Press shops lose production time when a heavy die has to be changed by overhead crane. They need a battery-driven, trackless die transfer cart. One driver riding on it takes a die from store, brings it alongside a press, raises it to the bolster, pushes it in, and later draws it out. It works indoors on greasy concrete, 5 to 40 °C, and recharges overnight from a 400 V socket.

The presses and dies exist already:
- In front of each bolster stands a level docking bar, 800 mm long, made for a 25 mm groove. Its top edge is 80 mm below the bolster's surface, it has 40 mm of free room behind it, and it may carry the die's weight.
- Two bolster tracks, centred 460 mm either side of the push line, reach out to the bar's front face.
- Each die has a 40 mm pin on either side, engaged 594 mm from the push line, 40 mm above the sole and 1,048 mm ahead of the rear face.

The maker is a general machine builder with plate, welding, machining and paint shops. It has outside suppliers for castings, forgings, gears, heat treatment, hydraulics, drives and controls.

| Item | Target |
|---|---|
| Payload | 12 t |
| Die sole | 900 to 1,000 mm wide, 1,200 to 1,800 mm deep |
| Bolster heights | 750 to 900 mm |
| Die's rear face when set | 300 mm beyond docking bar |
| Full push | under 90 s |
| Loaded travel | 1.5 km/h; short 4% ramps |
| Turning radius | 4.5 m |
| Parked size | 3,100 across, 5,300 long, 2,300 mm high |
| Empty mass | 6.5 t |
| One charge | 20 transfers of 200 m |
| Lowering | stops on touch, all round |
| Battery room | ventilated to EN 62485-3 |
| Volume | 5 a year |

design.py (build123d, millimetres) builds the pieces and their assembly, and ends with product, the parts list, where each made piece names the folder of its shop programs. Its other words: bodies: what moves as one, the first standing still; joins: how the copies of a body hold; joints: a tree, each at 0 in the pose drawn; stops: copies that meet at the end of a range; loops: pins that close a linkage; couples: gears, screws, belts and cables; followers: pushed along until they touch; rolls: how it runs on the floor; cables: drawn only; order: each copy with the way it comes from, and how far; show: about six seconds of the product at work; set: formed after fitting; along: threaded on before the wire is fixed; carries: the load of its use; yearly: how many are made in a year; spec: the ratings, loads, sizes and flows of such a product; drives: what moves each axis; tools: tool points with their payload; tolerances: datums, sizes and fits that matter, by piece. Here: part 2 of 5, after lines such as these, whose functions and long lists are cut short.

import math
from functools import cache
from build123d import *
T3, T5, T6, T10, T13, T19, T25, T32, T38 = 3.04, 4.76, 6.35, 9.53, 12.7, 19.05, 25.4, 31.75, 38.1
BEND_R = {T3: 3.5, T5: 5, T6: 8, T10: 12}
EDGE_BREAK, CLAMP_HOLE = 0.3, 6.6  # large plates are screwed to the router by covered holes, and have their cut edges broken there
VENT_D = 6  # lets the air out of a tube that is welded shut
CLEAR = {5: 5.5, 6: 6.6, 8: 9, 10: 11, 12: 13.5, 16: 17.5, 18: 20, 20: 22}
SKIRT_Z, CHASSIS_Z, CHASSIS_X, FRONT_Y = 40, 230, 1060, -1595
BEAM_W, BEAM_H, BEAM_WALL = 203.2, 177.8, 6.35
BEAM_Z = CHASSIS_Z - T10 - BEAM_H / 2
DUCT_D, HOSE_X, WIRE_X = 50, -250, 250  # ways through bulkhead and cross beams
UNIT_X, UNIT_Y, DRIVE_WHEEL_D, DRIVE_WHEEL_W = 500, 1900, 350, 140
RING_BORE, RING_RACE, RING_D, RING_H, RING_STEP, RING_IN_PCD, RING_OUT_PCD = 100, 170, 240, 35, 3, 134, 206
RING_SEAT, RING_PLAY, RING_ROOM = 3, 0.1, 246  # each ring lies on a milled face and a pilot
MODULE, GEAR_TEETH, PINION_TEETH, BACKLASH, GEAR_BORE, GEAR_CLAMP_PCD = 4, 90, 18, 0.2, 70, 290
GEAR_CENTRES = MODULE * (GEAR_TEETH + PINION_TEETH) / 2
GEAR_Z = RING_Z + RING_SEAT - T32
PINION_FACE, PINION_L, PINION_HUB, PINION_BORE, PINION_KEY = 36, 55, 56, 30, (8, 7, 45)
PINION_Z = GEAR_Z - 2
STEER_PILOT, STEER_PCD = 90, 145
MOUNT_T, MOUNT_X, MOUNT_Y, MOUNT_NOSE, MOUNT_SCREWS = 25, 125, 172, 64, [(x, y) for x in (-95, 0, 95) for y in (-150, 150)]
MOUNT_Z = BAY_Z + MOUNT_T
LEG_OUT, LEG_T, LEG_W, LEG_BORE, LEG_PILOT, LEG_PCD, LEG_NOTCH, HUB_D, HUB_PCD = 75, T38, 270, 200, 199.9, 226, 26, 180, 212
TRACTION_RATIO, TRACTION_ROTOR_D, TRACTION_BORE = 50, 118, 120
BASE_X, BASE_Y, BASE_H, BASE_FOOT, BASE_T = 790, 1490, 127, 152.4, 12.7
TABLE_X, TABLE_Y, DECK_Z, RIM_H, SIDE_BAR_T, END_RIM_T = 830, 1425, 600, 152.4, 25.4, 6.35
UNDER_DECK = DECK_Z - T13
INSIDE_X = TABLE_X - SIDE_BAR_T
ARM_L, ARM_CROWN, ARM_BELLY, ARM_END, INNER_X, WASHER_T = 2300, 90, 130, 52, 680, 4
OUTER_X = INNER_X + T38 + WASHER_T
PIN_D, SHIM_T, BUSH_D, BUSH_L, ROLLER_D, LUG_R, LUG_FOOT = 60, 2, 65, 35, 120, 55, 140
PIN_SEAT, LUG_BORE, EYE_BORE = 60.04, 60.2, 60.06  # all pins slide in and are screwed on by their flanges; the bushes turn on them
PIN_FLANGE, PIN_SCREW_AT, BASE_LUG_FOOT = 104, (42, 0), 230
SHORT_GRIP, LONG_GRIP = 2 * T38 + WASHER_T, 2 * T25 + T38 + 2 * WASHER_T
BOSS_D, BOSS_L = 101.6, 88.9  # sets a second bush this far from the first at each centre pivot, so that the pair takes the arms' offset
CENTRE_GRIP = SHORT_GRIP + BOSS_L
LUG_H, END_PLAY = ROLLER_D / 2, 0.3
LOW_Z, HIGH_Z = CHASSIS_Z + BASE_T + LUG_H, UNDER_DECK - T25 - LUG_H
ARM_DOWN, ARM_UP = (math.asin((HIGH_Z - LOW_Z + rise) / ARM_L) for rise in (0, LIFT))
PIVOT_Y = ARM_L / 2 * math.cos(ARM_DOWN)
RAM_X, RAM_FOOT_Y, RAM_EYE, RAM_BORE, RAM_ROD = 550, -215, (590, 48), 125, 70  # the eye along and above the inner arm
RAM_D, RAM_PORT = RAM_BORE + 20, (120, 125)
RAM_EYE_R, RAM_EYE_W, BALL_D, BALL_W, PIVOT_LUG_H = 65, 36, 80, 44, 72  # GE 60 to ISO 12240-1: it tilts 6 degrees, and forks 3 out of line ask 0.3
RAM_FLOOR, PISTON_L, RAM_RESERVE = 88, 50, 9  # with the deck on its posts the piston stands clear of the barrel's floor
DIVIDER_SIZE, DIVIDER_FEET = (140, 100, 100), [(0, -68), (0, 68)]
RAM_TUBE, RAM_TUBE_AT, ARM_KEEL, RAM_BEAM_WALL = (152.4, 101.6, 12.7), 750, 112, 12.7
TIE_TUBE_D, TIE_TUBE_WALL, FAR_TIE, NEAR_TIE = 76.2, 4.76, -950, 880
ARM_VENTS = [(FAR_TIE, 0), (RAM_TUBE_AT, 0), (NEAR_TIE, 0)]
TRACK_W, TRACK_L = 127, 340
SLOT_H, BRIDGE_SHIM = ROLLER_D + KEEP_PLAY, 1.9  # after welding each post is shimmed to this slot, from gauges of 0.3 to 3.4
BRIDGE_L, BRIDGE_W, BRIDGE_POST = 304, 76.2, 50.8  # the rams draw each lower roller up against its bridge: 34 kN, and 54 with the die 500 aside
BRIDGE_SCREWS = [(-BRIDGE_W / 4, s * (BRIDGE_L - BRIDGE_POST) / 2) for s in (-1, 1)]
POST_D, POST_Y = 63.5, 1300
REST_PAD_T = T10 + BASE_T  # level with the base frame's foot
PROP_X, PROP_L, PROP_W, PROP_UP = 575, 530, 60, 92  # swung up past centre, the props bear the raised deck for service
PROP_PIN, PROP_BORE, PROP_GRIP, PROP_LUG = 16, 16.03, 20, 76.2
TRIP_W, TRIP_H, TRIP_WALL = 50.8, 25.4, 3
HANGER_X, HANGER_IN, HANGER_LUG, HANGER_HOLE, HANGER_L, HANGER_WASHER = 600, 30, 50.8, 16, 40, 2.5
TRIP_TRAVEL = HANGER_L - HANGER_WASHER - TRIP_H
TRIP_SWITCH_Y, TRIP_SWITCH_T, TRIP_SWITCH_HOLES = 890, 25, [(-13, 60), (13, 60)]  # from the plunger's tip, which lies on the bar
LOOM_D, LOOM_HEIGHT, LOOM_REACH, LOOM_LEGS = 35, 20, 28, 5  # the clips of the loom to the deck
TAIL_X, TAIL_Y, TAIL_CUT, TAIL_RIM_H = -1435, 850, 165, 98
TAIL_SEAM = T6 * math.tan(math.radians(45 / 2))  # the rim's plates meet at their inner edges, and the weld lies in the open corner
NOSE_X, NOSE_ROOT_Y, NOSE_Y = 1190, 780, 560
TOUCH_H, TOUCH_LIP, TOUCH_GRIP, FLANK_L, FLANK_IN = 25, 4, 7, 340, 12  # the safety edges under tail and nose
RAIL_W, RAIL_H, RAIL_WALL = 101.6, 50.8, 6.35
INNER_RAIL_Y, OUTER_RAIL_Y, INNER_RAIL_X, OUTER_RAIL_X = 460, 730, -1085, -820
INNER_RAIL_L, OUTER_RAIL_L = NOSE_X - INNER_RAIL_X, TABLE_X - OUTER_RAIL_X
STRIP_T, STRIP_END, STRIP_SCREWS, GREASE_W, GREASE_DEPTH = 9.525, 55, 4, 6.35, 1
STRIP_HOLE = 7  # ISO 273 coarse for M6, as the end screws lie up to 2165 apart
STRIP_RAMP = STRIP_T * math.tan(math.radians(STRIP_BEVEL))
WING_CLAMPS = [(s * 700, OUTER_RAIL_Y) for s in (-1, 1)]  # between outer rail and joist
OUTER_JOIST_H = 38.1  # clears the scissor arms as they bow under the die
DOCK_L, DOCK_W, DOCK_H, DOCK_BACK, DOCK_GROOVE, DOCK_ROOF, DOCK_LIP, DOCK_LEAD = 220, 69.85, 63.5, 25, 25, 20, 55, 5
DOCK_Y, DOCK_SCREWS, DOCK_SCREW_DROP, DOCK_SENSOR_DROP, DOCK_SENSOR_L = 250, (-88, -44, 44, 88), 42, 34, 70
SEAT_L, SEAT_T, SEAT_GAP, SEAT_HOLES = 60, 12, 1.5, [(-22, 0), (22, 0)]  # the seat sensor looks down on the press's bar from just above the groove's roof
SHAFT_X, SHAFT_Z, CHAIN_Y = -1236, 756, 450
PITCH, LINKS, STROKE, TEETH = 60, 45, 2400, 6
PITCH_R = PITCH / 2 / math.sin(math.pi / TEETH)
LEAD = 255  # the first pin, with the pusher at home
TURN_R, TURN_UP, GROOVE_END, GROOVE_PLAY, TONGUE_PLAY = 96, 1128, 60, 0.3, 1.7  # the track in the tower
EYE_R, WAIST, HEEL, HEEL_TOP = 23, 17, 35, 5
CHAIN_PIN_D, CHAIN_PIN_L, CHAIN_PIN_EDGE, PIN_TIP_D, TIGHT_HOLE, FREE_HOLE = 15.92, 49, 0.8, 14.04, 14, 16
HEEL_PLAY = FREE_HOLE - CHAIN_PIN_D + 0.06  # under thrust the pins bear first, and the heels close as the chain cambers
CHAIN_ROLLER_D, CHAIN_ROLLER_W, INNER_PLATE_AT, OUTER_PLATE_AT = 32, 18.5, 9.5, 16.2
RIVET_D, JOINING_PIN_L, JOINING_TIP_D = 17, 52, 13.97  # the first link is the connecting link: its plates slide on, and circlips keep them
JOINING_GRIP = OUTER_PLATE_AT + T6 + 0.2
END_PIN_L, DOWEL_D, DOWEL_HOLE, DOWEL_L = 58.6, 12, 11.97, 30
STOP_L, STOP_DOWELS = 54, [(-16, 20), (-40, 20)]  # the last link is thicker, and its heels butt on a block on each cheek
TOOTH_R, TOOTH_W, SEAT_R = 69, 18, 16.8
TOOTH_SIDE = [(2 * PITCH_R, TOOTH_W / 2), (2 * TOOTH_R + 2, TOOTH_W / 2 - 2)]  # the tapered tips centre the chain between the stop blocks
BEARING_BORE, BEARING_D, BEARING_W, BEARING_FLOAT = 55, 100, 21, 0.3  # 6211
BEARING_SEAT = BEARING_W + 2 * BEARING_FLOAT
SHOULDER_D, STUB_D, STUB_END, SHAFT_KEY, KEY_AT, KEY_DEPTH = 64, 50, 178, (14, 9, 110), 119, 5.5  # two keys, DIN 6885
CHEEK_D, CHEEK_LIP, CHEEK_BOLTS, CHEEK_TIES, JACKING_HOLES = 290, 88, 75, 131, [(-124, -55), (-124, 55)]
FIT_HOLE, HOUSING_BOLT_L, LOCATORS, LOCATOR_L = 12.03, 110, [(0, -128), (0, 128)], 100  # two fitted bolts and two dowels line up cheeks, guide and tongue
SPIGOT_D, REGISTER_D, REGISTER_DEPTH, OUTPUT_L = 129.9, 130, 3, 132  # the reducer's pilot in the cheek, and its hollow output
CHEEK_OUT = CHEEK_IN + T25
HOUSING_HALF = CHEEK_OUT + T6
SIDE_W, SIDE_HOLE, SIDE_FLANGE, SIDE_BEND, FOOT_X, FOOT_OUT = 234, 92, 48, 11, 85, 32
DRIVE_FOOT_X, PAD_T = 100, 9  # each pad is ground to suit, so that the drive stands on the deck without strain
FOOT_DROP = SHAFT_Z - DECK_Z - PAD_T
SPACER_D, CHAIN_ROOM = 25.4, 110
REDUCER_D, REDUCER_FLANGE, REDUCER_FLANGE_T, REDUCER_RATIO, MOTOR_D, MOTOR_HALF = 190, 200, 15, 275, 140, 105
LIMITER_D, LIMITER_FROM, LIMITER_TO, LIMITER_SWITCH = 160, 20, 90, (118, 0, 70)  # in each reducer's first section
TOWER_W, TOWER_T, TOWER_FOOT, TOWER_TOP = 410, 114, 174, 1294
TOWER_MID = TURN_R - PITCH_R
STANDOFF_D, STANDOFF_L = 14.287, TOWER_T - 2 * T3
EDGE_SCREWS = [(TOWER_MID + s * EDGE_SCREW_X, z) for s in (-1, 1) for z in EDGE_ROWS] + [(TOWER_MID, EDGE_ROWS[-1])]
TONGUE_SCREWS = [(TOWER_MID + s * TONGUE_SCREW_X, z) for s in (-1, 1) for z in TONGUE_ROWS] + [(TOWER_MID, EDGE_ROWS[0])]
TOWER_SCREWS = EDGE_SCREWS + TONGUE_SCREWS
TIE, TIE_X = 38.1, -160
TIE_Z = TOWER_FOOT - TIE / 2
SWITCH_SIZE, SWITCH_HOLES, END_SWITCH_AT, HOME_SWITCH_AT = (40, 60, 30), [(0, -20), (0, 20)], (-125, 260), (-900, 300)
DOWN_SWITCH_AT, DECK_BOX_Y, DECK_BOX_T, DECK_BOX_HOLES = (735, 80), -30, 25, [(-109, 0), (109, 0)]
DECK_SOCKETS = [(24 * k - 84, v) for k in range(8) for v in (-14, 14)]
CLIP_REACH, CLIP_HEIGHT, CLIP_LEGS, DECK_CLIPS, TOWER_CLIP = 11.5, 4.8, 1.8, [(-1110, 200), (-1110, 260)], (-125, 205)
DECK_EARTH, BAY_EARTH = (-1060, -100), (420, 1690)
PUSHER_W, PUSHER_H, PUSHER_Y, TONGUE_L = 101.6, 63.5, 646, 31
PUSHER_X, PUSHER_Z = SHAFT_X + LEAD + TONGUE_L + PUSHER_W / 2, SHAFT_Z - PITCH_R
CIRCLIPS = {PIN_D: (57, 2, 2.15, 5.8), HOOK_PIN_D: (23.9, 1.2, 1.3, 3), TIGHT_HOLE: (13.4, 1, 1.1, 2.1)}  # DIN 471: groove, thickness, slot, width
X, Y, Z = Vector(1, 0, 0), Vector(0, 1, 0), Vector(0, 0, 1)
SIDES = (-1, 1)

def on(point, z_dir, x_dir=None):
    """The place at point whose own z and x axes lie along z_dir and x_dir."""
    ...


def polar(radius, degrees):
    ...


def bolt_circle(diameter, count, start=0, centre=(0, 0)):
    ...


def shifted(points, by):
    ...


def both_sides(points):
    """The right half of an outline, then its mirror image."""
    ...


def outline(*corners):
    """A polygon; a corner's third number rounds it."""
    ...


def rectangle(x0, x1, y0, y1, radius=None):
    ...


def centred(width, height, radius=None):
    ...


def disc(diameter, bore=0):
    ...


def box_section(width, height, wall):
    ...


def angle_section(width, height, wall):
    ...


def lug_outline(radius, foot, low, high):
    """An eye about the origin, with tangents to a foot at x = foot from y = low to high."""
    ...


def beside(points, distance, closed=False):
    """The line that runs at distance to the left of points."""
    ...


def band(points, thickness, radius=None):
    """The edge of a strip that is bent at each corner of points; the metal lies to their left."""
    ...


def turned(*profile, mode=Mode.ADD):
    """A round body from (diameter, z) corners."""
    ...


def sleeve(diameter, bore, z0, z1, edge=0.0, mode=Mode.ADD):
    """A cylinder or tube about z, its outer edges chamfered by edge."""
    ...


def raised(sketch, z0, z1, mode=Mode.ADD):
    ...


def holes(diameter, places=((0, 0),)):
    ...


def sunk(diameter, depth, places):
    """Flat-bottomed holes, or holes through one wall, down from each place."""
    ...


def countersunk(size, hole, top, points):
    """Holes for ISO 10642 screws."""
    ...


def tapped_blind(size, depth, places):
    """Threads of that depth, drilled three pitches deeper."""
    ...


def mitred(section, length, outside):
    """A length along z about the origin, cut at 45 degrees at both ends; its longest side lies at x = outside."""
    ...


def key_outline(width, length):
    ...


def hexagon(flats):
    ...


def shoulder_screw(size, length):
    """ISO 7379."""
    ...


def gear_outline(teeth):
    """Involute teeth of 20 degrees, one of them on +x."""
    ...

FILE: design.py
def mount_outline():
    edge = [(-MOUNT_X, MOUNT_Y, 15), (MOUNT_X, MOUNT_Y, 15), (GEAR_CENTRES + MOUNT_NOSE, MOUNT_NOSE, 15)]
    with BuildSketch() as sketch:
        add(outline(*edge, *[(x, -y, r) for x, y, r in reversed(edge)]))
        Circle(DUCT_D / 2, mode=Mode.SUBTRACT)
        with Locations((GEAR_CENTRES, 0)):
            Circle(STEER_PILOT / 2, mode=Mode.SUBTRACT)
    return sketch.sketch


def make_steering_plate():
    """The slewing ring's seat and the motor's pilot are cut in one setting, which fixes the gears' centres."""
    with BuildPart() as p:
        extrude(mount_outline(), MOUNT_T)
        sleeve(RING_D + RING_PLAY, 0, 0, RING_SEAT, mode=Mode.SUBTRACT)
        holes(CLEAR[10], bolt_circle(RING_OUT_PCD, 6, 30))
        holes(10, bolt_circle(STEER_PCD, 4, 45, (GEAR_CENTRES, 0)))
        holes(CLEAR[16], MOUNT_SCREWS)
    return p.part


def make_steering_gear():
    """Seat, pilot and teeth are cut after the leg is welded on."""
    with BuildPart() as p:
        extrude(gear_outline(GEAR_TEETH), T32, dir=Z)
        sleeve(RING_ROOM, RING_BORE - RING_PLAY, T32 - RING_SEAT, T32, mode=Mode.SUBTRACT)
        holes(GEAR_BORE)
        holes(10, bolt_circle(RING_IN_PCD, 6, 30))
        holes(CLEAR[10], bolt_circle(GEAR_CLAMP_PCD, 4))  # for the welding jig and the machines
    return p.part


PINION_KEYWAY = PINION_BORE / 2 + 3.3  # DIN 6885


def make_steering_pinion():
    with BuildPart() as p:
        extrude(gear_outline(PINION_TEETH), PINION_FACE, dir=Z)
        sleeve(PINION_HUB, 0, PINION_FACE, PINION_L)
        holes(PINION_BORE)
        raised(rectangle(0, PINION_KEYWAY, -PINION_KEY[0] / 2, PINION_KEY[0] / 2), 0, PINION_L, Mode.SUBTRACT)
    return p.part


def make_steering_motor():
    with BuildPart() as p:
        extrude(centred(126, 126, 14), 12)
        holes(CLEAR[10], bolt_circle(STEER_PCD, 4, 45))
        sleeve(STEER_PILOT - 0.04, 0, -8, 0)
        turned((0, 12), (115, 12), (115, 130), (100, 130), (100, 270), (90, 270), (90, 310), (58, 310), (58, 340), (0, 340))  # gears, motor, brake, encoder
        sleeve(40.1, 0, -8, 40, mode=Mode.SUBTRACT)
    return p.part


def make_steering_shaft():
    top = MOUNT_Z - PINION_Z + 39.9
    with BuildPart() as p:
        turned((0, 0.5), (PINION_BORE - 2, 0.5), (PINION_BORE - 0.02, 1.5), (PINION_BORE - 0.02, PINION_L), (40, PINION_L), (40, top), (0, top))
        extrude(on((PINION_BORE / 2 - 4, 0, PINION_L / 2), X, Z) * key_outline(*PINION_KEY[::2]), 5, mode=Mode.SUBTRACT)
        sleeve(10, 0, 0, 24, mode=Mode.SUBTRACT)
    return p.part


def make_pinion_key():
    with BuildPart() as p:
        extrude(key_outline(*PINION_KEY[::2]), PINION_KEY[1])
    return p.part


def make_pinion_washer():
    with BuildPart() as p:
        sleeve(40, 10.5, 0, 3)
    return p.part


LEG_TOP = GEAR_Z - DRIVE_WHEEL_D / 2


def make_fork_leg():
    with BuildPart() as p:
        extrude(outline(*both_sides([(LEG_W / 2, -LEG_W / 2, 100), (LEG_W / 2, LEG_W / 4), (110, LEG_TOP), (28, LEG_TOP), (28, LEG_TOP - LEG_NOTCH, 10)])), LEG_T)
        holes(LEG_BORE)
        holes(CLEAR[10], bolt_circle(LEG_PCD, 6))
    return p.part


def make_cable_guard():
    """Bears the motor's cables over the tyre."""
    with BuildPart() as p:
        extrude(outline((LEG_OUT, -55), (LEG_OUT, 55), (-55, 55, 30), (-55, -55, 30)), T5)
    return p.part


def make_wheel_gearbox():
    face = LEG_OUT + LEG_T
    with BuildPart() as p:
        turned((25.1, -35), (140, -35), (140, 57), (250, 57), (250, LEG_OUT), (LEG_PILOT, LEG_OUT), (LEG_PILOT, face), (25.1, face))
        holes(10, bolt_circle(LEG_PCD, 6))
    return p.part


def make_wheel_hub():
    with BuildPart() as p:
        turned((0, -50), (HUB_D - 4, -50), (HUB_D, -48), (HUB_D, 10), (240, 10), (240, 28), (HUB_D, 28), (HUB_D, 56.8), (140.1, 56.8), (140.1, -35.2), (0, -35.2))
        holes(12, bolt_circle(HUB_PCD, 6))
    return p.part


def make_traction_motor():
    with BuildPart() as p:
        turned((TRACTION_BORE, 0), (190, 0), (190, 152), (180, 160), (25.1, 160), (25.1, 140), (TRACTION_BORE, 140))
        raised(rectangle(-25, 25, 76, 94, 3), 140, 185)  # plug housing
    return p.part


def make_traction_rotor():
    with BuildPart() as p:
        sleeve(25, 0, -35 - LEG_OUT - LEG_T, 210)
        sleeve(TRACTION_ROTOR_D, 0, 15, 139.8)
    return p.part


def make_traction_brake():
    with BuildPart() as p:
        sleeve(150, 25.2, 160, 200, edge=2)
    return p.part


def make_traction_encoder():
    with BuildPart() as p:
        turned((25.2, 200), (60, 200), (60, 222), (0, 222), (0, 212), (25.2, 212))
    return p.part


def make_drive_wheel():
    side = [(HUB_D + 0.1, 10), (268, 10), (276, DRIVE_WHEEL_W / 2), (300, DRIVE_WHEEL_W / 2)]
    with BuildPart() as p:
        turned(*side, *[(d, -z) for d, z in reversed(side)])
        holes(CLEAR[12], bolt_circle(HUB_PCD, 6))
    return p.part


def make_drive_tyre():
    with BuildPart() as p:
        sleeve(DRIVE_WHEEL_D, 300, -DRIVE_WHEEL_W / 2, DRIVE_WHEEL_W / 2, edge=6)
    return p.part


# Lift table

POST_FOOT = CHASSIS_Z + BASE_T
POST_L = UNDER_DECK - RIM_H - POST_FOOT
REST_BLOCK_L = UNDER_DECK - T25 - (POST_FOOT + SLOT_H + T38)


def ram_eye(angle):
    """y and z of the rams' upper pin with the arms at that angle."""
    along, above = ARM_L / 2 + RAM_EYE[0], RAM_EYE[1]
    return PIVOT_Y - along * math.cos(angle) + above * math.sin(angle), LOW_Z + along * math.sin(angle) + above * math.cos(angle)


RAM_SHUT, RAM_OPEN = (math.dist(ram_eye(angle), (RAM_FOOT_Y, BEAM_Z)) for angle in (ARM_DOWN, ARM_UP))
RAM_STROKE = round(RAM_OPEN - RAM_SHUT)


def make_base_side():
    with BuildPart() as p:
        mitred(angle_section(BASE_FOOT, BASE_H, BASE_T), 2 * BASE_Y, 0)
        holes(5, [on((BASE_X - DOWN_SWITCH_AT[0] + v, 0, s * DOWN_SWITCH_AT[1]), Y) for _, v in SWITCH_HOLES for s in SIDES])
    return p.part


def make_base_end():
    with BuildPart() as p:
        mitred(angle_section(BASE_FOOT, BASE_H, BASE_T), 2 * BASE_X, 0)
    return p.part


def make_rest_post():
    with BuildPart() as p:
        extrude(disc(POST_D), POST_L)
    return p.part


def make_rest_block():  # bears a front corner of the lowered deck on the roller bridge, over its post; its foot is dressed to suit
    with BuildPart() as p:
        extrude(centred(T25, BRIDGE_POST), REST_BLOCK_L)
    return p.part


def make_rest_pad():
    with BuildPart() as p:
        extrude(centred(RAIL_W, BEAM_W), REST_PAD_T)
    return p.part


def pin_lug(shape):
    with BuildPart() as p:
        extrude(shape, T25 / 2, both=True)
        holes(LUG_BORE)
        holes(8, [PIN_SCREW_AT])
    return p.part


def make_base_lug():
    return pin_lug(lug_outline(LUG_R, LUG_H, -BASE_LUG_FOOT / 2, BASE_LUG_FOOT / 2))


def make_pivot_lug():
    return pin_lug(lug_outline(LUG_R, PIVOT_LUG_H, -LUG_FOOT / 2, LUG_FOOT / 2))


def make_deck_lug():
    with BuildPart() as p:
        extrude(lug_outline(LUG_R, LUG_H, -LUG_FOOT / 2, LUG_FOOT / 2), T38 / 2, both=True)
        holes(PIN_SEAT)
        holes(8, [PIN_SCREW_AT])
    return p.part


def make_ram_lug():  # its jaws reach over and under the tube
    x, y, half = RAM_TUBE_AT - RAM_EYE[0], -RAM_EYE[1], RAM_TUBE[1] / 2
    foot, low, high = x - RAM_TUBE[0] / 2 - 5, y - half - 35, y + half + 16
    with BuildSketch() as shape:
        add(lug_outline(LUG_R, foot, low, high))
        add(outline((foot, low), (x + 40, low + 15), (x + 40, y), (x - 35, y), (x - 35, high), (foot, high)))
        with Locations((x, y)):
            RectangleRounded(*RAM_TUBE[:2], 2 * RAM_TUBE[2], mode=Mode.SUBTRACT)
    return pin_lug(shape.sketch)


def scissor_arm(centre_bore, deepest):
    """Straight edges run from the round ends to a point above the centre and to the deepest point."""

    def touch(end, point):
        x, y = point[0] - end * ARM_L / 2, point[1]
        turn = math.copysign(math.acos(ARM_END / math.hypot(x, y)), -end * y)
        return shifted([polar(ARM_END, math.degrees(math.atan2(y, x) + turn))], (end * ARM_L / 2, 0))[0]

    crown, seats = (0, ARM_CROWN), [ARM_L / 2] + [0] * (centre_bore == PIN_SEAT)
    with BuildPart() as p:
        with BuildSketch():
            with BuildLine():
                for point in (crown, deepest):
                    Polyline(touch(-1, point), point, touch(1, point))
                for s in SIDES:
                    ThreePointArc(touch(s, crown), (s * (ARM_L / 2 + ARM_END), 0), touch(s, deepest))
            make_face()
        extrude(amount=T38 / 2, both=True)
        holes(BUSH_D, [(-ARM_L / 2, 0)])
        holes(centre_bore)
        holes(PIN_SEAT, [(ARM_L / 2, 0)])
        holes(8, [(x - PIN_SCREW_AT[0], 0) for x in seats])
        holes(VENT_D, ARM_VENTS)
    return p.part


def make_inner_arm():
    return scissor_arm(BUSH_D, (RAM_TUBE_AT, -ARM_KEEL))


def make_outer_arm():
    return scissor_arm(PIN_SEAT, (0, -ARM_BELLY))


def make_pivot_boss():  # bored in line with its arm after welding
    with BuildPart() as p:
        sleeve(BOSS_D, BUSH_D, 0, BOSS_L)
    return p.part


def make_ram_tube():
    with BuildPart() as p:
        extrude(box_section(*RAM_TUBE), INNER_X, both=True)
    return p.part


def make_inner_tie():
    with BuildPart() as p:
        extrude(disc(TIE_TUBE_D, TIE_TUBE_D - 2 * TIE_TUBE_WALL), INNER_X, both=True)
    return p.part


def make_outer_tie():
    with BuildPart() as p:
        extrude(disc(TIE_TUBE_D, TIE_TUBE_D - 2 * TIE_TUBE_WALL), OUTER_X, both=True)
    return p.part


def headed_pin(size, shank, head, grip):
    """A pin with its head above z = 0 and a circlip groove past its grip."""
    groove, _, slot, _ = CIRCLIPS[size]
    end = -grip - 9
    with BuildPart() as p:
        turned((0, 6), (head - 2, 6), (head, 5), (head, 0), (shank, 0), (shank, end + 1), (shank - 2, end), (0, end))
        sleeve(head, groove, -grip - END_PLAY - slot, -grip - END_PLAY, mode=Mode.SUBTRACT)
    return p.part


def circlip(size):
    groove, thickness, _, width = CIRCLIPS[size]
    with BuildPart() as p:
        with BuildSketch():
            with Locations((0, 0.2 * width)):
                Circle(groove / 2 + 0.8 * width)
            with Locations(*[(s * width, -groove / 2 - width / 2) for s in SIDES]):
                Circle(0.7 * width)
                Circle(0.22 * width, mode=Mode.SUBTRACT)
            Circle(groove / 2, mode=Mode.SUBTRACT)
            Rectangle(width, size, align=(Align.CENTER, Align.MAX), mode=Mode.SUBTRACT)
        extrude(amount=thickness)
    return p.part


def clipped_pin(grip):
    with BuildPart() as p:
        add(headed_pin(PIN_D, PIN_D, PIN_FLANGE, grip + SHIM_T))
        holes(CLEAR[8], [PIN_SCREW_AT])
        tapped_blind(12, 20, [(0, 0, 6)])  # for a puller
    return p.part


def make_short_pin():
    return clipped_pin(SHORT_GRIP)


def make_centre_pin():
    return clipped_pin(CENTRE_GRIP)


def make_long_pin():
    with BuildPart() as p:
        turned((0, 6), (PIN_FLANGE - 2, 6), (PIN_FLANGE, 5), (PIN_FLANGE, 0), (PIN_D, 0), (PIN_D, -LONG_GRIP - 1), (PIN_D - 2, -LONG_GRIP - 2), (0, -LONG_GRIP - 2))
        holes(CLEAR[8], [PIN_SCREW_AT])
    return p.part


def make_lift_circlip():
    return circlip(PIN_D)


def make_shim_ring():
    with BuildPart() as p:
        sleeve(75, PIN_D + 0.2, 0, SHIM_T)
    return p.part


def make_lift_bush():
    with BuildPart() as p:
        sleeve(BUSH_D, EYE_BORE, -BUSH_L / 2, BUSH_L / 2, edge=0.6)
    return p.part


def make_thrust_washer():
    with BuildPart() as p:
        sleeve(90, PIN_D + 0.4, -WASHER_T / 2 + 0.1, WASHER_T / 2 - 0.1)
    return p.part


def make_lift_roller():
    with BuildPart() as p:
        sleeve(ROLLER_D, BUSH_D, -T38 / 2, T38 / 2, edge=1)
    return p.part


def make_bridge_post():
    with BuildPart() as p:
        extrude(centred(BRIDGE_W, BRIDGE_POST), SLOT_H - BRIDGE_SHIM)
        tapped_blind(20, 36, [(BRIDGE_SCREWS[0][0], 0, SLOT_H - BRIDGE_SHIM)])
    return p.part


def make_bridge_shim():
    with BuildPart() as p:
        extrude(centred(BRIDGE_W, BRIDGE_POST, 3), BRIDGE_SHIM)
        holes(CLEAR[20], [(BRIDGE_SCREWS[0][0], 0)])
    return p.part


def make_roller_bridge():  # its screws stand beside the arm above it
    with BuildPart() as p:
        extrude(centred(BRIDGE_W, BRIDGE_L), T38)
        holes(CLEAR[20], BRIDGE_SCREWS)
    return p.part


def make_service_prop():  # its ends are level when it stands
    half, lean = PROP_W / 2, math.radians(PROP_UP - 90)
    heel, tip = half * (1 - math.sin(lean)) / math.cos(lean), half * math.tan(lean)
    with BuildPart() as p:
        with BuildSketch():
            with BuildLine():
                Polyline((0, -half), (PROP_L - tip, -half), (PROP_L + tip, half), (-heel, half), polar(half, -90 - PROP_UP))
                ThreePointArc(polar(half, -90 - PROP_UP), polar(half, -135), (0, -half))
            make_face()
        extrude(amount=T19 / 2, both=True)
        holes(PROP_BORE)
    return p.part


def make_prop_lug():
    with BuildPart() as p:
        extrude(centred(PROP_LUG, PROP_W), T19)
        holes(12)
    return p.part


def make_prop_screw():
    return shoulder_screw(PROP_PIN, PROP_GRIP)


def make_deck_keeper():  # screwed to two posts under the track, it holds the deck down on its roller: 13 kN with the die on the nose
    with BuildPart() as p:
        extrude(centred(T38, BRIDGE_L), T38)
        holes(CLEAR[20], [(0, y) for _, y in BRIDGE_SCREWS])
    return p.part


def ball_eye(foot, half):
    """A cylinder's eye with its spherical plain bearing."""
    with BuildPart() as p:
        Sphere(BALL_D / 2)
        Box(BALL_D + 2, BALL_D + 2, BALL_W, mode=Mode.INTERSECT)
        extrude(lug_outline(RAM_EYE_R, foot, -half, half), RAM_EYE_W / 2, both=True)
        holes(EYE_BORE)
    return p.part


PISTON_AT = RAM_FLOOR + RAM_RESERVE


def make_ram_barrel():
    gland = PISTON_AT + PISTON_L + RAM_STROKE
    with BuildPart() as p:
        turned((0, 64), (RAM_D, 64), (RAM_D, 412), (RAM_D - 10, 420), (RAM_ROD + 0.1, 420), (RAM_ROD + 0.1, gland), (RAM_BORE, gland), (RAM_BORE, RAM_FLOOR), (0, RAM_FLOOR))
        add(on((0, 0, 0), X, Z) * ball_eye(66, 60))
        extrude(on((0, *RAM_PORT), -Y) * centred(60, 80, 4), RAM_PORT[0] - RAM_BORE / 2 - 3)  # valve block
        raised(Pos(0, RAM_PORT[0] - 22) * disc(36), RAM_PORT[1] + 40, RAM_PORT[1] + 90)  # the holding valve's coil
        extrude(on((0, RAM_PORT[0] - 22, RAM_PORT[1]), X) * disc(22), 70)  # pressure transducer
    return p.part


def make_ram_rod():
    with BuildPart() as p:
        sleeve(RAM_BORE - 0.1, 0, PISTON_AT, PISTON_AT + PISTON_L)
        sleeve(RAM_ROD, 0, PISTON_AT, RAM_SHUT - 85)
        add(on((0, 0, RAM_SHUT), X, -Z) * ball_eye(87, 26))
    return p.part


def make_flow_divider():
    width, depth, height = DIVIDER_SIZE
    with BuildPart() as p:
        extrude(centred(width, depth, 12), height)
        extrude(centred(60, depth + 64, 6), 8)
        holes(CLEAR[10], DIVIDER_FEET)
    return p.part


# Deck

PAD_HOLES = [(u * x, v * (CHEEK_OUT + FOOT_OUT)) for u in SIDES for v, x in zip(SIDES, (DRIVE_FOOT_X, FOOT_X))]
FEET = [(SHAFT_X + x, s * (CHAIN_Y + y)) for s in SIDES for x, y in PAD_HOLES]
DECK_DUCT, DUCT_Z = (-1060, 150), UNDER_DECK - T25 - LOOM_HEIGHT  # the cables' way up to motor and charger


def make_centre_plate():
    with BuildPart() as p:
        extrude(centred(2 * TABLE_X, 2 * INNER_RAIL_Y), T13)  # the platform's seams lie under the inner rails
    return p.part


def make_wing_plate():
    with BuildPart() as p:
        extrude(rectangle(-TABLE_X, TABLE_X, INNER_RAIL_Y, TABLE_Y), T13)
        holes(24, [(0, 1190)])  # for a lifting eye
        holes(CLAMP_HOLE, WING_CLAMPS)
    return p.part


def make_tail_plate():
    edge = [(-TABLE_X, TAIL_Y), (TAIL_X + TAIL_CUT, TAIL_Y), (TAIL_X, TAIL_Y - TAIL_CUT)]
    with BuildPart() as p:
        extrude(outline(*edge, *[(x, -y) for x, y in reversed(edge)]), T13)
        holes(12, FEET)
        holes(5, shifted(DECK_CLIPS, (-CLIP_REACH, 0)))
        holes(6, [DECK_EARTH])
        holes(DUCT_D, [DECK_DUCT])
    return p.part


def make_deck_nose():
    with BuildPart() as p:
        extrude(outline((TABLE_X, -NOSE_ROOT_Y), (NOSE_X, -NOSE_Y), (NOSE_X, NOSE_Y), (TABLE_X, NOSE_ROOT_Y)), T13)
    return p.part


def make_side_bar():
    with BuildPart() as p:
        extrude(centred(SIDE_BAR_T, RIM_H), TABLE_Y, both=True)
        holes(DUCT_D, [on((0, DUCT_Z - UNDER_DECK + RIM_H / 2, -DECK_DUCT[1]), X)])
        tapped_blind(5, 12, [on((SIDE_BAR_T / 2, v - TRIP_TRAVEL - RIM_H / 2, s * TRIP_SWITCH_Y + u), X) for s in SIDES for u, v in TRIP_SWITCH_HOLES])
        tapped_blind(5, 12, [on((-SIDE_BAR_T / 2, v, u - DECK_BOX_Y), -X) for u, v in DECK_BOX_HOLES])
    return p.part


def make_end_bar():
    with BuildPart() as p:
        extrude(centred(SIDE_BAR_T, RIM_H), INSIDE_X, both=True)
    return p.part


def make_end_rim():
    with BuildPart() as p:
        extrude(centred(2 * INSIDE_X, RIM_H), END_RIM_T)
    return p.part


def make_tail_side():
    end = TAIL_X + TAIL_CUT + TAIL_SEAM
    with BuildPart() as p:
        extrude(outline((-TABLE_X, 0), (end, 0), (end, -TAIL_RIM_H), (-TABLE_X, -TAIL_RIM_H)), T6 / 2, both=True)  # leaves room for the safety edge over the wheel cover
    return p.part


def make_tail_corner():
    with BuildPart() as p:
        extrude(centred(TAIL_CUT * math.sqrt(2) - 2 * TAIL_SEAM, TAIL_RIM_H), T6)
    return p.part


def make_tail_rim():
    with BuildPart() as p:
        extrude(centred(2 * (TAIL_Y - TAIL_CUT - TAIL_SEAM), TAIL_RIM_H), T6)
    return p.part


def make_tail_rib():
    with BuildPart() as p:
        extrude(outline((-TABLE_X, 0), (TAIL_X + T6, 0), (TAIL_X + T6, 10 - TAIL_RIM_H), (-TABLE_X, -RIM_H)), T10 / 2, both=True)
    return p.part


def make_nose_rib():
    with BuildPart() as p:
        extrude(outline((TABLE_X, 0), (NOSE_X - T19, 0), (NOSE_X - T19, -RAIL_W), (TABLE_X, -RIM_H)), T19 / 2, both=True)
    return p.part


def make_nose_bar():
    with BuildPart() as p:
        extrude(centred(T19, RAIL_W), NOSE_Y, both=True)
        holes(CLEAR[16], [on((0, RAIL_W / 2 + T13 - DOCK_SCREW_DROP, s * DOCK_Y + y), X) for s in SIDES for y in DOCK_SCREWS])
        holes(18, [on((0, RAIL_W / 2 + T13 - DOCK_SENSOR_DROP, s * DOCK_Y), X) for s in SIDES])
        holes(DUCT_D, [on((0, 0, 0), X)])  # for the seat sensors' leads
    return p.part


def joist(height):
    with BuildPart() as p:
        extrude(box_section(RAIL_W, height, RAIL_WALL), INSIDE_X, both=True)
        sunk(VENT_D, RAIL_WALL, [on((0, -height / 2, 200), -Y)])  # weld vent
    return p.part


def make_joist():
    return joist(RAIL_H)


def make_outer_joist():
    return joist(OUTER_JOIST_H)


def make_roller_track():
    with BuildPart() as p:
        extrude(centred(TRACK_W, T25), TRACK_L / 2, both=True)
    return p.part


def strip_screws(length):
    return [STRIP_END + k * (length - 2 * STRIP_END) / (STRIP_SCREWS - 1) for k in range(STRIP_SCREWS)]


def rail(length):
    with BuildPart() as p:
        extrude(box_section(RAIL_W, RAIL_H, RAIL_WALL), length)
        sunk(6, RAIL_WALL, [on((0, RAIL_H / 2, z), Y) for z in strip_screws(length)])
    return p.part


def grease_grooves(length):
    """From and to, between the screws."""
    screws = strip_screws(length)
    return [(a + 25, b - 25) for a, b in zip(screws, screws[1:])]


def wear_strip(length, grooves=()):
    top = STRIP_T / 2
    with BuildPart() as p:
        extrude(Plane.XZ * outline((0, -top), (length, -top), (length - STRIP_RAMP, top), (0, top)), RAIL_W / 2, both=True)
        countersunk(6, STRIP_HOLE, top, [(x, 0) for x in strip_screws(length)])
        for a, b in grooves:
            raised(Pos((a + b) / 2, 0) * key_outline(GREASE_W, b - a + GREASE_W), top - GREASE_DEPTH, top, Mode.SUBTRACT)
    return p.part


def make_inner_rail():
    return rail(INNER_RAIL_L)


def make_outer_rail():
    return rail(OUTER_RAIL_L)


def make_inner_strip():
    return wear_strip(INNER_RAIL_L, grease_grooves(INNER_RAIL_L))


def make_outer_strip():
    return wear_strip(OUTER_RAIL_L)

def make_docking_bar():  # hooks 35 deep over the bar on the press, and is screwed on from behind
    lip = DOCK_BACK + DOCK_GROOVE
    section = outline((0, 0), (DOCK_W, 0), (DOCK_W, DOCK_LIP), (lip + DOCK_LEAD, DOCK_LIP), (lip, DOCK_LIP - DOCK_LEAD), (lip, DOCK_ROOF),
                      (DOCK_BACK, DOCK_ROOF), (DOCK_BACK, DOCK_H), (0, DOCK_H))
    with BuildPart() as p:
        extrude(Plane.YZ * section, DOCK_L / 2, both=True)
        sunk(16, DOCK_BACK, [on((x, 0, DOCK_SCREW_DROP), -Y) for x in DOCK_SCREWS])
        sunk(CLEAR[18], DOCK_BACK, [on((0, 0, DOCK_SENSOR_DROP), -Y)])
        tapped_blind(5, 10, [on((s * DOCK_L / 2, DOCK_BACK + DOCK_GROOVE / 2 + u, DOCK_ROOF / 2), X * s) for s in SIDES for u, _ in SEAT_HOLES])
    return p.part


def make_dock_sensor():
    with BuildPart() as p:
        sleeve(18, 0, 0, DOCK_SENSOR_L - 10, edge=0.5)
        sleeve(12, 0, DOCK_SENSOR_L - 10, DOCK_SENSOR_L)  # plug
    return p.part


def make_sensor_nut():
    with BuildPart() as p:
        extrude(hexagon(24), 4)
        holes(18)
    return p.part


def make_seat_sensor():
    with BuildPart() as p:
        extrude(centred(SEAT_L, DOCK_ROOF - 2 * SEAT_GAP, 2), SEAT_T)
        holes(CLEAR[5], SEAT_HOLES)
    return p.part


def make_deck_box():
    with BuildPart() as p:
        extrude(centred(238, 60, 6), DECK_BOX_T)
        holes(CLEAR[5], DECK_BOX_HOLES)
        with BuildSketch(Plane.XY.offset(DECK_BOX_T)):
            with Locations(*DECK_SOCKETS):
                Circle(7)
        extrude(amount=10)
    return p.part


def make_home_stop():
    face, top, under = PUSHER_X - PUSHER_W / 2, PUSHER_Z + 25, PUSHER_Z - PUSHER_H / 2 - 9
    with BuildPart() as p:
        extrude(outline((face - 150, DECK_Z), (-TABLE_X, DECK_Z), (-TABLE_X, under), (face, under, 6), (face, top), (face - 30, top), (face - 150, DECK_Z + 12)), T25 / 2, both=True)
    return p.part


def make_hanger_lug():
    with BuildPart() as p:
        extrude(centred(HANGER_LUG, HANGER_LUG), T19)
        holes(10, [(0, END_RIM_T + HANGER_LUG / 2 - HANGER_IN)])
    return p.part


def make_switch_pad():
    with BuildPart() as p:
        extrude(centred(T38, SWITCH_SIZE[1]), T25)
        tapped_blind(5, 10, [(x, y, T25) for x, y in SWITCH_HOLES])
    return p.part


def make_trip_side():
    with BuildPart() as p:
        mitred(box_section(TRIP_W, TRIP_H, TRIP_WALL), 2 * TABLE_Y, -TRIP_W / 2)
    return p.part


def make_trip_end():
    with BuildPart() as p:
        mitred(box_section(TRIP_W, TRIP_H, TRIP_WALL), 2 * TABLE_X, -TRIP_W / 2)
        holes(HANGER_HOLE, [on((HANGER_IN - TRIP_W / 2, 0, s * HANGER_X), Y) for s in SIDES])
    return p.part


def make_tail_edge():  # grips the lower edge of the tail's sides, corners and rim
    line = [(-TABLE_X - 10, TAIL_Y), (TAIL_X + TAIL_CUT, TAIL_Y), (TAIL_X, TAIL_Y - TAIL_CUT)]
    line = [*line, *[(x, -y) for x, y in reversed(line)]]
    body = outline(*beside(line, -TOUCH_LIP), *reversed(beside(line, T6 + TOUCH_LIP)))
    groove = outline(*beside(line, -0.1), *reversed(beside(line, T6 + 0.1)))
    with BuildPart() as p:
        raised(body, -TOUCH_H, TOUCH_GRIP)
        raised(groove, 0, TOUCH_GRIP, Mode.SUBTRACT)
    return p.part


def flat_edge(length):
    with BuildPart() as p:
        extrude(centred(length, T19), TOUCH_H)
    return p.part


def make_nose_edge():
    return flat_edge(2 * NOSE_Y - 20)


def make_flank_edge():
    return flat_edge(FLANK_L)


def make_trip_hanger():
    return shoulder_screw(12, HANGER_L)


def make_hanger_washer():
    with BuildPart() as p:
        sleeve(24, 13, 0, HANGER_WASHER)
    return p.part


def make_trip_switch():
    with BuildPart() as p:
        raised(centred(40, TRIP_SWITCH_T, 3), 16, 76)
        turned((0, 16), (8.06, 16), (8.06, 31), (12.1, 31), (12.1, 50), (0, 50), mode=Mode.SUBTRACT)
        holes(CLEAR[5], [on((u, 0, v), Y) for u, v in TRIP_SWITCH_HOLES])
    return p.part


def make_trip_plunger():
    with BuildPart() as p:
        turned((0, 0), (5, 0), (8, 1.5), (8, 32), (12, 32), (12, 36), (0, 36))
    return p.part


# Rigid chains and their drive

def track(run):
    """The point of the pins' path at that distance past the bottom of the pinion."""
    if run <= 0:
        return -run, -PITCH_R
    if run <= PITCH_R * math.pi / 2:
        return polar(PITCH_R, -90 - math.degrees(run / PITCH_R))
    run -= PITCH_R * math.pi / 2 + TURN_UP
    if run <= 0:
        return -PITCH_R, TURN_UP + run
    if run <= TURN_R * math.pi:
        return TOWER_MID - TURN_R * math.cos(run / TURN_R), TURN_UP + TURN_R * math.sin(run / TURN_R)
    return TOWER_MID + TURN_R, TURN_UP + TURN_R * math.pi - run


def chain_pins(pushed=0):
    """The chain's pins, one pitch apart along the track."""
    run = -LEAD - pushed
    pins = [track(run)]
    for _ in range(LINKS):
        while (short := PITCH - math.dist(track(run), pins[-1])) > 1e-9:
            run += short
        pins.append(track(run))
    return pins


PINS = chain_pins()
HEADINGS = [math.degrees(math.atan2(b[1] - a[1], b[0] - a[0])) for a, b in zip(PINS, PINS[1:])]
DRIVEN_PIN = math.ceil(LEAD / PITCH)
PINION_TURN = -90 - (DRIVEN_PIN * PITCH - LEAD - 2 * GROOVE_PLAY) * 360 / (TEETH * PITCH)
LAST_LINK = [Vector(*pin) for pin in chain_pins(STROKE)[-2:]]
STOP_AT = on(LAST_LINK[0], Z, LAST_LINK[1] - LAST_LINK[0]) * Pos(-PITCH / 2 - GROOVE_PLAY, 0)
DOWEL_HOLES = [(x, s * y) for x, y, _ in ((STOP_AT * Pos(*point)).position for point in STOP_DOWELS) for s in SIDES]
CHEEK_SCREWS = [(u * CHEEK_BOLTS, v * CHEEK_BOLTS) for u in SIDES for v in SIDES]
TIE_BOLTS = [(s * CHEEK_TIES, 0) for s in SIDES]


def link_plate(hole, stock=0, thickness=T6):
    """Its heel is two pitches long and butts against the next one, so that the chain can't arch; the rail under it keeps it from sagging."""
    with BuildPart() as p:
        with BuildSketch():
            SlotCenterToCenter(PITCH, 2 * EYE_R)
            with Locations((0, -WAIST - PITCH / 2)):
                Circle(PITCH / 2, mode=Mode.SUBTRACT)
            with Locations((0, (HEEL + HEEL_TOP) / 2)):
                Rectangle(2 * (PITCH + stock) - HEEL_PLAY, HEEL - HEEL_TOP)
        extrude(amount=thickness / 2, both=True)
        holes(hole, [(s * PITCH / 2, 0) for s in SIDES])
    return p.part


def make_outer_link():
    return link_plate(TIGHT_HOLE)


def make_inner_link():
    return link_plate(FREE_HOLE)


def make_end_link():  # its rivets are countersunk, to pass the cheeks
    with BuildPart() as p:
        add(link_plate(TIGHT_HOLE, thickness=T13))
        with Locations(*[(s * PITCH / 2, 0, T13 / 2) for s in SIDES]):
            CounterSinkHole(TIGHT_HOLE / 2, RIVET_D / 2, counter_sink_angle=90)
    return p.part


def pin_end(length, tip):
    """A pin's chamfered end, as it is turned."""
    return [(tip - 2 * CHAIN_PIN_EDGE, length / 2), (tip, length / 2 - CHAIN_PIN_EDGE)]


def shouldered_pin(*end):
    """The outer plates lie against its shoulders, and so can't clamp the inner ones."""
    half = [(0, end[0][1]), *end, (end[-1][0], OUTER_PLATE_AT), (CHAIN_PIN_D, OUTER_PLATE_AT)]
    with BuildPart() as p:
        turned(*half, *[(d, -z) for d, z in reversed(half)])
    return p.part


def make_chain_pin():
    """Its ends are left soft, and are riveted over the pressed-on plates."""
    top, face = CHAIN_PIN_L / 2, OUTER_PLATE_AT + T6
    return shouldered_pin((PIN_TIP_D, top), (RIVET_D, top - CHAIN_PIN_EDGE), (RIVET_D, face), (PIN_TIP_D, face))


def make_end_pin():
    face = OUTER_PLATE_AT + T13
    return shouldered_pin((RIVET_D, END_PIN_L / 2), (RIVET_D, face), (PIN_TIP_D, face - (RIVET_D - PIN_TIP_D) / 2))


def make_joining_pin():
    groove, _, slot, _ = CIRCLIPS[TIGHT_HOLE]
    with BuildPart() as p:
        add(shouldered_pin(*pin_end(JOINING_PIN_L, JOINING_TIP_D)))
        for start in (JOINING_GRIP, -JOINING_GRIP - slot):
            sleeve(CHAIN_PIN_D, groove, start, start + slot, mode=Mode.SUBTRACT)
    return p.part


def make_chain_circlip():
    return circlip(TIGHT_HOLE)


def make_stop_block():
    with BuildPart() as p:
        extrude(rectangle(-STOP_L, 0, HEEL_TOP, HEEL, 2), T6 / 2, both=True)
        holes(DOWEL_HOLE, STOP_DOWELS)
    return p.part


def make_stop_dowel():
    with BuildPart() as p:
        sleeve(DOWEL_D, 0, 0, DOWEL_L, edge=0.5)
    return p.part


def make_housing_dowel():
    with BuildPart() as p:
        sleeve(DOWEL_D, 0, 0, LOCATOR_L, edge=1.2)
    return p.part


def make_housing_bolt():
    return shoulder_screw(DOWEL_D, HOUSING_BOLT_L)


def make_chain_roller():
    with BuildPart() as p:
        sleeve(CHAIN_ROLLER_D, FREE_HOLE, -CHAIN_ROLLER_W / 2, CHAIN_ROLLER_W / 2, edge=0.5)
    return p.part


def groove_side(offset):
    """All that lies inside the line at offset outside the pins' path."""
    rear, front, low = -PITCH_R - offset, TOWER_MID + TURN_R + offset, -PITCH_R - offset
    with BuildSketch() as sketch:
        with BuildLine():
            RadiusArc((0, low), (rear, 0), PITCH_R + offset)
            Line((rear, 0), (rear, TURN_UP))
            ThreePointArc((rear, TURN_UP), (TOWER_MID, TURN_UP + TURN_R + offset), (front, TURN_UP))
            Polyline((front, TURN_UP), (front, GROOVE_END), (TOWER_W, GROOVE_END), (TOWER_W, low), (0, low))
        make_face()
    return sketch.sketch


GROOVE_HALF = CHAIN_ROLLER_D / 2 + GROOVE_PLAY


def make_chain_guide():
    """The plate in the chain's middle plane, whose inner edge leads the rollers through housing and tower."""
    rear, front, top = TOWER_MID - TOWER_W / 2 + T3, TOWER_MID + TOWER_W / 2 - T3, TOWER_TOP - T3
    back, mouth = TIE_X - TIE / 2, CHEEK_D / 2
    with BuildPart() as p:
        extrude(outline((back, -FOOT_DROP), (mouth, -FOOT_DROP), (mouth, TOWER_FOOT), (front, TOWER_FOOT), (front, top, 5), (rear, top, 5),
                        (rear, TOWER_FOOT), (back, TOWER_FOOT)), T10 / 2, both=True)
        raised(groove_side(GROOVE_HALF), -T10, T10, Mode.SUBTRACT)
        holes(STANDOFF_D + 0.2, EDGE_SCREWS)
        holes(FIT_HOLE, TIE_BOLTS[:1])
        holes(DOWEL_HOLE, LOCATORS[:1])
        holes(CLEAR[12], [(TIE_X, TIE_Z)])
        holes(5, shifted(SWITCH_HOLES, END_SWITCH_AT) + shifted([TOWER_CLIP], (-CLIP_REACH, 0)))
    return p.part


def make_guide_tongue():  # the inner wall of the rollers' groove
    with BuildPart() as p:
        extrude(groove_side(-CHAIN_ROLLER_D / 2 - TONGUE_PLAY) & rectangle(-PITCH_R, CHEEK_D / 2, -PITCH_R, TOWER_TOP), T10 / 2, both=True)
        holes(2 * TOOTH_R + 4)
        holes(STANDOFF_D + 0.2, TONGUE_SCREWS)
        holes(FIT_HOLE, TIE_BOLTS[1:])
        holes(DOWEL_HOLE, LOCATORS[1:])
    return p.part


def make_tower_rim():  # one each side of the guide, in two halves that meet on top
    with BuildPart() as p:
        extrude(band([(TOWER_W / 2, TOWER_FOOT), (TOWER_W / 2, TOWER_TOP), (0, TOWER_TOP)], T3), STANDOFF_L / 4, both=True)
    return p.part


def make_tower_standoff():
    with BuildPart() as p:
        extrude(disc(STANDOFF_D), STANDOFF_L / 2, both=True)
        tapped_blind(8, 18, [on((0, 0, s * STANDOFF_L / 2), Z * s) for s in SIDES])
    return p.part


def make_tower_cover():
    with BuildPart() as p:
        extrude(rectangle(TOWER_MID - TOWER_W / 2, TOWER_MID + TOWER_W / 2, TOWER_FOOT, TOWER_TOP, BEND_R[T3] + T3), T3 / 2, both=True)
        holes(CLEAR[8], TOWER_SCREWS)
    return p.part


def make_rear_spacer():
    """The crescent that closes the housing behind and below the chain."""
    with BuildPart() as p:
        with BuildSketch():
            Circle(CHEEK_D / 2)
            add(rectangle(-CHAIN_ROOM - 28, -CHAIN_ROOM, 0, TOWER_FOOT - 2))
            add(outline((-CHAIN_ROOM, -CHAIN_ROOM, CHAIN_ROOM - 10), (22, -CHAIN_ROOM), (22, -CHEEK_D), (CHEEK_D, -CHEEK_D), (CHEEK_D, CHEEK_D), (-CHAIN_ROOM, CHEEK_D)), mode=Mode.SUBTRACT)
        extrude(amount=T25 / 2, both=True)
        holes(CLEAR[12], [TIE_BOLTS[0], LOCATORS[0]])
    return p.part


def make_front_spacer():
    with BuildPart() as p:
        sleeve(SPACER_D, CLEAR[12], -T25 / 2, T25 / 2)
    return p.part


def make_housing_cheek():
    mouth, floor = T25 - REGISTER_DEPTH, T25 - BEARING_SEAT
    with BuildPart() as p:
        turned((CHEEK_LIP, 0), (CHEEK_D, 0), (CHEEK_D, T25), (REGISTER_D, T25), (REGISTER_D, mouth), (BEARING_D + 1.6, mouth), (BEARING_D, mouth - 0.8), (BEARING_D, floor), (CHEEK_LIP, floor))
        holes(12, CHEEK_SCREWS)
        holes(6, JACKING_HOLES)
        holes(DOWEL_HOLE, DOWEL_HOLES)
        holes(FIT_HOLE, TIE_BOLTS + LOCATORS)
    return p.part


def side_plate(hole, foot):
    with BuildPart() as p:
        extrude(Plane.YZ * band(both_sides([(-FOOT_DROP, SIDE_FLANGE), (-FOOT_DROP, 0)]), T6, SIDE_BEND), SIDE_W / 2, both=True)
        holes(hole)
        holes(CLEAR[12], CHEEK_SCREWS)
        holes(CLEAR[12], [on((s * foot, 0, FOOT_OUT), Y) for s in SIDES])
    return p.part


def make_housing_side():
    return side_plate(SIDE_HOLE, FOOT_X)


def make_drive_side():  # its foot screws stand clear of the reducer
    return side_plate(REGISTER_D + 2, DRIVE_FOOT_X)


def make_housing_pad(stock=0):
    with BuildPart() as p:
        raised(centred(SIDE_W + 20, 2 * (CHEEK_OUT + SIDE_FLANGE) + 16, 5), -stock, PAD_T + stock)
        holes(CLEAR[12], PAD_HOLES)
    return p.part


def pinion_outline():
    """Roller seats, and flanks that are arcs about the neighbouring seat."""
    with BuildSketch() as sketch:
        with BuildLine():
            seats = [Vector(*polar(PITCH_R, k * 360 / TEETH)) for k in range(TEETH)]
            flank = PITCH - SEAT_R
            reach = math.degrees(math.acos((PITCH_R**2 + TOOTH_R**2 - flank**2) / (2 * PITCH_R * TOOTH_R)))
            for k, seat in enumerate(seats):
                before, after, angle = seats[k - 1], seats[(k + 1) % TEETH], k * 360 / TEETH
                start, end, next_start = (a + (b - a) * (SEAT_R / PITCH) for a, b in ((seat, before), (seat, after), (after, seat)))
                crest = polar(TOOTH_R, angle + 360 / TEETH - reach), polar(TOOTH_R, angle + reach)
                ThreePointArc(start, polar(PITCH_R - SEAT_R, angle), end)
                RadiusArc(end, crest[0], -flank)
                RadiusArc(*crest, -TOOTH_R)
                RadiusArc(crest[1], next_start, -flank)
        make_face()
    return sketch.sketch


JOURNAL_D, SHOULDER_Z = BEARING_BORE + 0.01, CHEEK_OUT - BEARING_W - BEARING_FLOAT  # k5
SHAFT_PROFILE = [
    (0, -HOUSING_HALF), (JOURNAL_D - 2, -HOUSING_HALF), (JOURNAL_D, 1 - HOUSING_HALF), (JOURNAL_D, -SHOULDER_Z), (SHOULDER_D, -SHOULDER_Z),
    (SHOULDER_D, SHOULDER_Z), (JOURNAL_D, SHOULDER_Z), (JOURNAL_D, CHEEK_OUT + 2), (STUB_D - 0.02, CHEEK_OUT + 5),
    (STUB_D - 0.02, STUB_END - 1), (STUB_D - 2, STUB_END), (0, STUB_END),
]
KEY_SEATS = [on((s * (STUB_D / 2 - KEY_DEPTH), 0, KEY_AT), X * s, Z) for s in SIDES]


def make_pinion_shaft():
    side = [(0, TOOTH_W / 2), *TOOTH_SIDE]
    with BuildPart() as p:
        turned(*side, *[(d, -z) for d, z in reversed(side)])
        extrude(pinion_outline(), TOOTH_W, both=True, mode=Mode.INTERSECT)
        turned(*SHAFT_PROFILE)
        for seat in KEY_SEATS:
            extrude(seat * key_outline(*SHAFT_KEY[::2]), KEY_DEPTH, mode=Mode.SUBTRACT)
    return p.part


def make_shaft_key():
    with BuildPart() as p:
        extrude(key_outline(*SHAFT_KEY[::2]), SHAFT_KEY[1])
    return p.part


def make_bearing_inner():
    with BuildPart() as p:
        sleeve(72, BEARING_BORE, 0, BEARING_W)
    return p.part


def make_bearing_outer():
    with BuildPart() as p:
        sleeve(BEARING_D, 72.1, 0, BEARING_W, edge=1)
    return p.part


REDUCER_L = CHAIN_Y - HOUSING_HALF - MOTOR_HALF


def make_reducer():
    with BuildPart() as p:
        extrude(centred(REDUCER_FLANGE, REDUCER_FLANGE, 22), REDUCER_FLANGE_T)
        holes(CLEAR[12], CHEEK_SCREWS)
        turned((0, 0), (REDUCER_D - 14, 0), (REDUCER_D - 14, 80), (REDUCER_D, 88), (REDUCER_D, REDUCER_L - 8), (REDUCER_D - 16, REDUCER_L), (0, REDUCER_L))
        for joint in (150, 205, 250):
            sleeve(REDUCER_D, REDUCER_D - 4, joint, joint + 3, mode=Mode.SUBTRACT)  # between the stages
        extrude(on(LIMITER_SWITCH, -X) * disc(18), LIMITER_SWITCH[0] - LIMITER_D / 2)  # the limiter's switch
        sleeve(LIMITER_D + 2, 0, LIMITER_FROM - 2, LIMITER_TO + 2, mode=Mode.SUBTRACT)
        turned((0, 0), (70.1, 0), (70.1, 9.8), (80.1, 9.8), (80.1, OUTPUT_L + 0.2), (24.1, OUTPUT_L + 0.2), (24.1, REDUCER_L), (0, REDUCER_L), mode=Mode.SUBTRACT)
        sleeve(SPIGOT_D, SIDE_HOLE, -T6, 0)  # keeps the bearing in
        sleeve(SPIGOT_D, BEARING_D + 1, 0.2 - T6 - REGISTER_DEPTH, -T6)
    return p.part


def make_reducer_output():
    with BuildPart() as p:
        turned((0, 1), (70, 1), (70, 10), (80, 10), (80, OUTPUT_L), (0, OUTPUT_L))
        sleeve(STUB_D, 0, 1, OUTPUT_L - 12, mode=Mode.SUBTRACT)
        raised(centred(STUB_D + 2 * 3.8, SHAFT_KEY[0]), 1, OUTPUT_L - 12, Mode.SUBTRACT)
    return p.part


def make_torque_limiter():  # between last stage and output; it latches again only where it let go, so that the chains stay in step
    ring = LIMITER_SWITCH[2] - 10
    with BuildPart() as p:
        sleeve(LIMITER_D - 25, 80, LIMITER_FROM, ring)  # setting nut and disc springs
        sleeve(LIMITER_D, 80, ring, LIMITER_TO, edge=2)  # balls and switching ring
    return p.part


def make_push_motor():
    with BuildPart() as p:
        turned((24.1, -55), (MOTOR_D, -55), (MOTOR_D, MOTOR_HALF - 14), (MOTOR_D + 24, MOTOR_HALF - 14), (MOTOR_D + 24, MOTOR_HALF), (84, MOTOR_HALF), (84, -40), (24.1, -40))
        for rib in range(-40, 80, 20):
            sleeve(MOTOR_D, MOTOR_D - 6, rib, rib + 6, mode=Mode.SUBTRACT)
        extrude(on((MOTOR_D / 2 - 10, 0, 20), X) * centred(60, 70, 6), 35)  # terminal box
    return p.part


def make_push_brake():
    with BuildPart() as p:
        sleeve(MOTOR_D + 6, 24.2, -90, -55, edge=2)
    return p.part
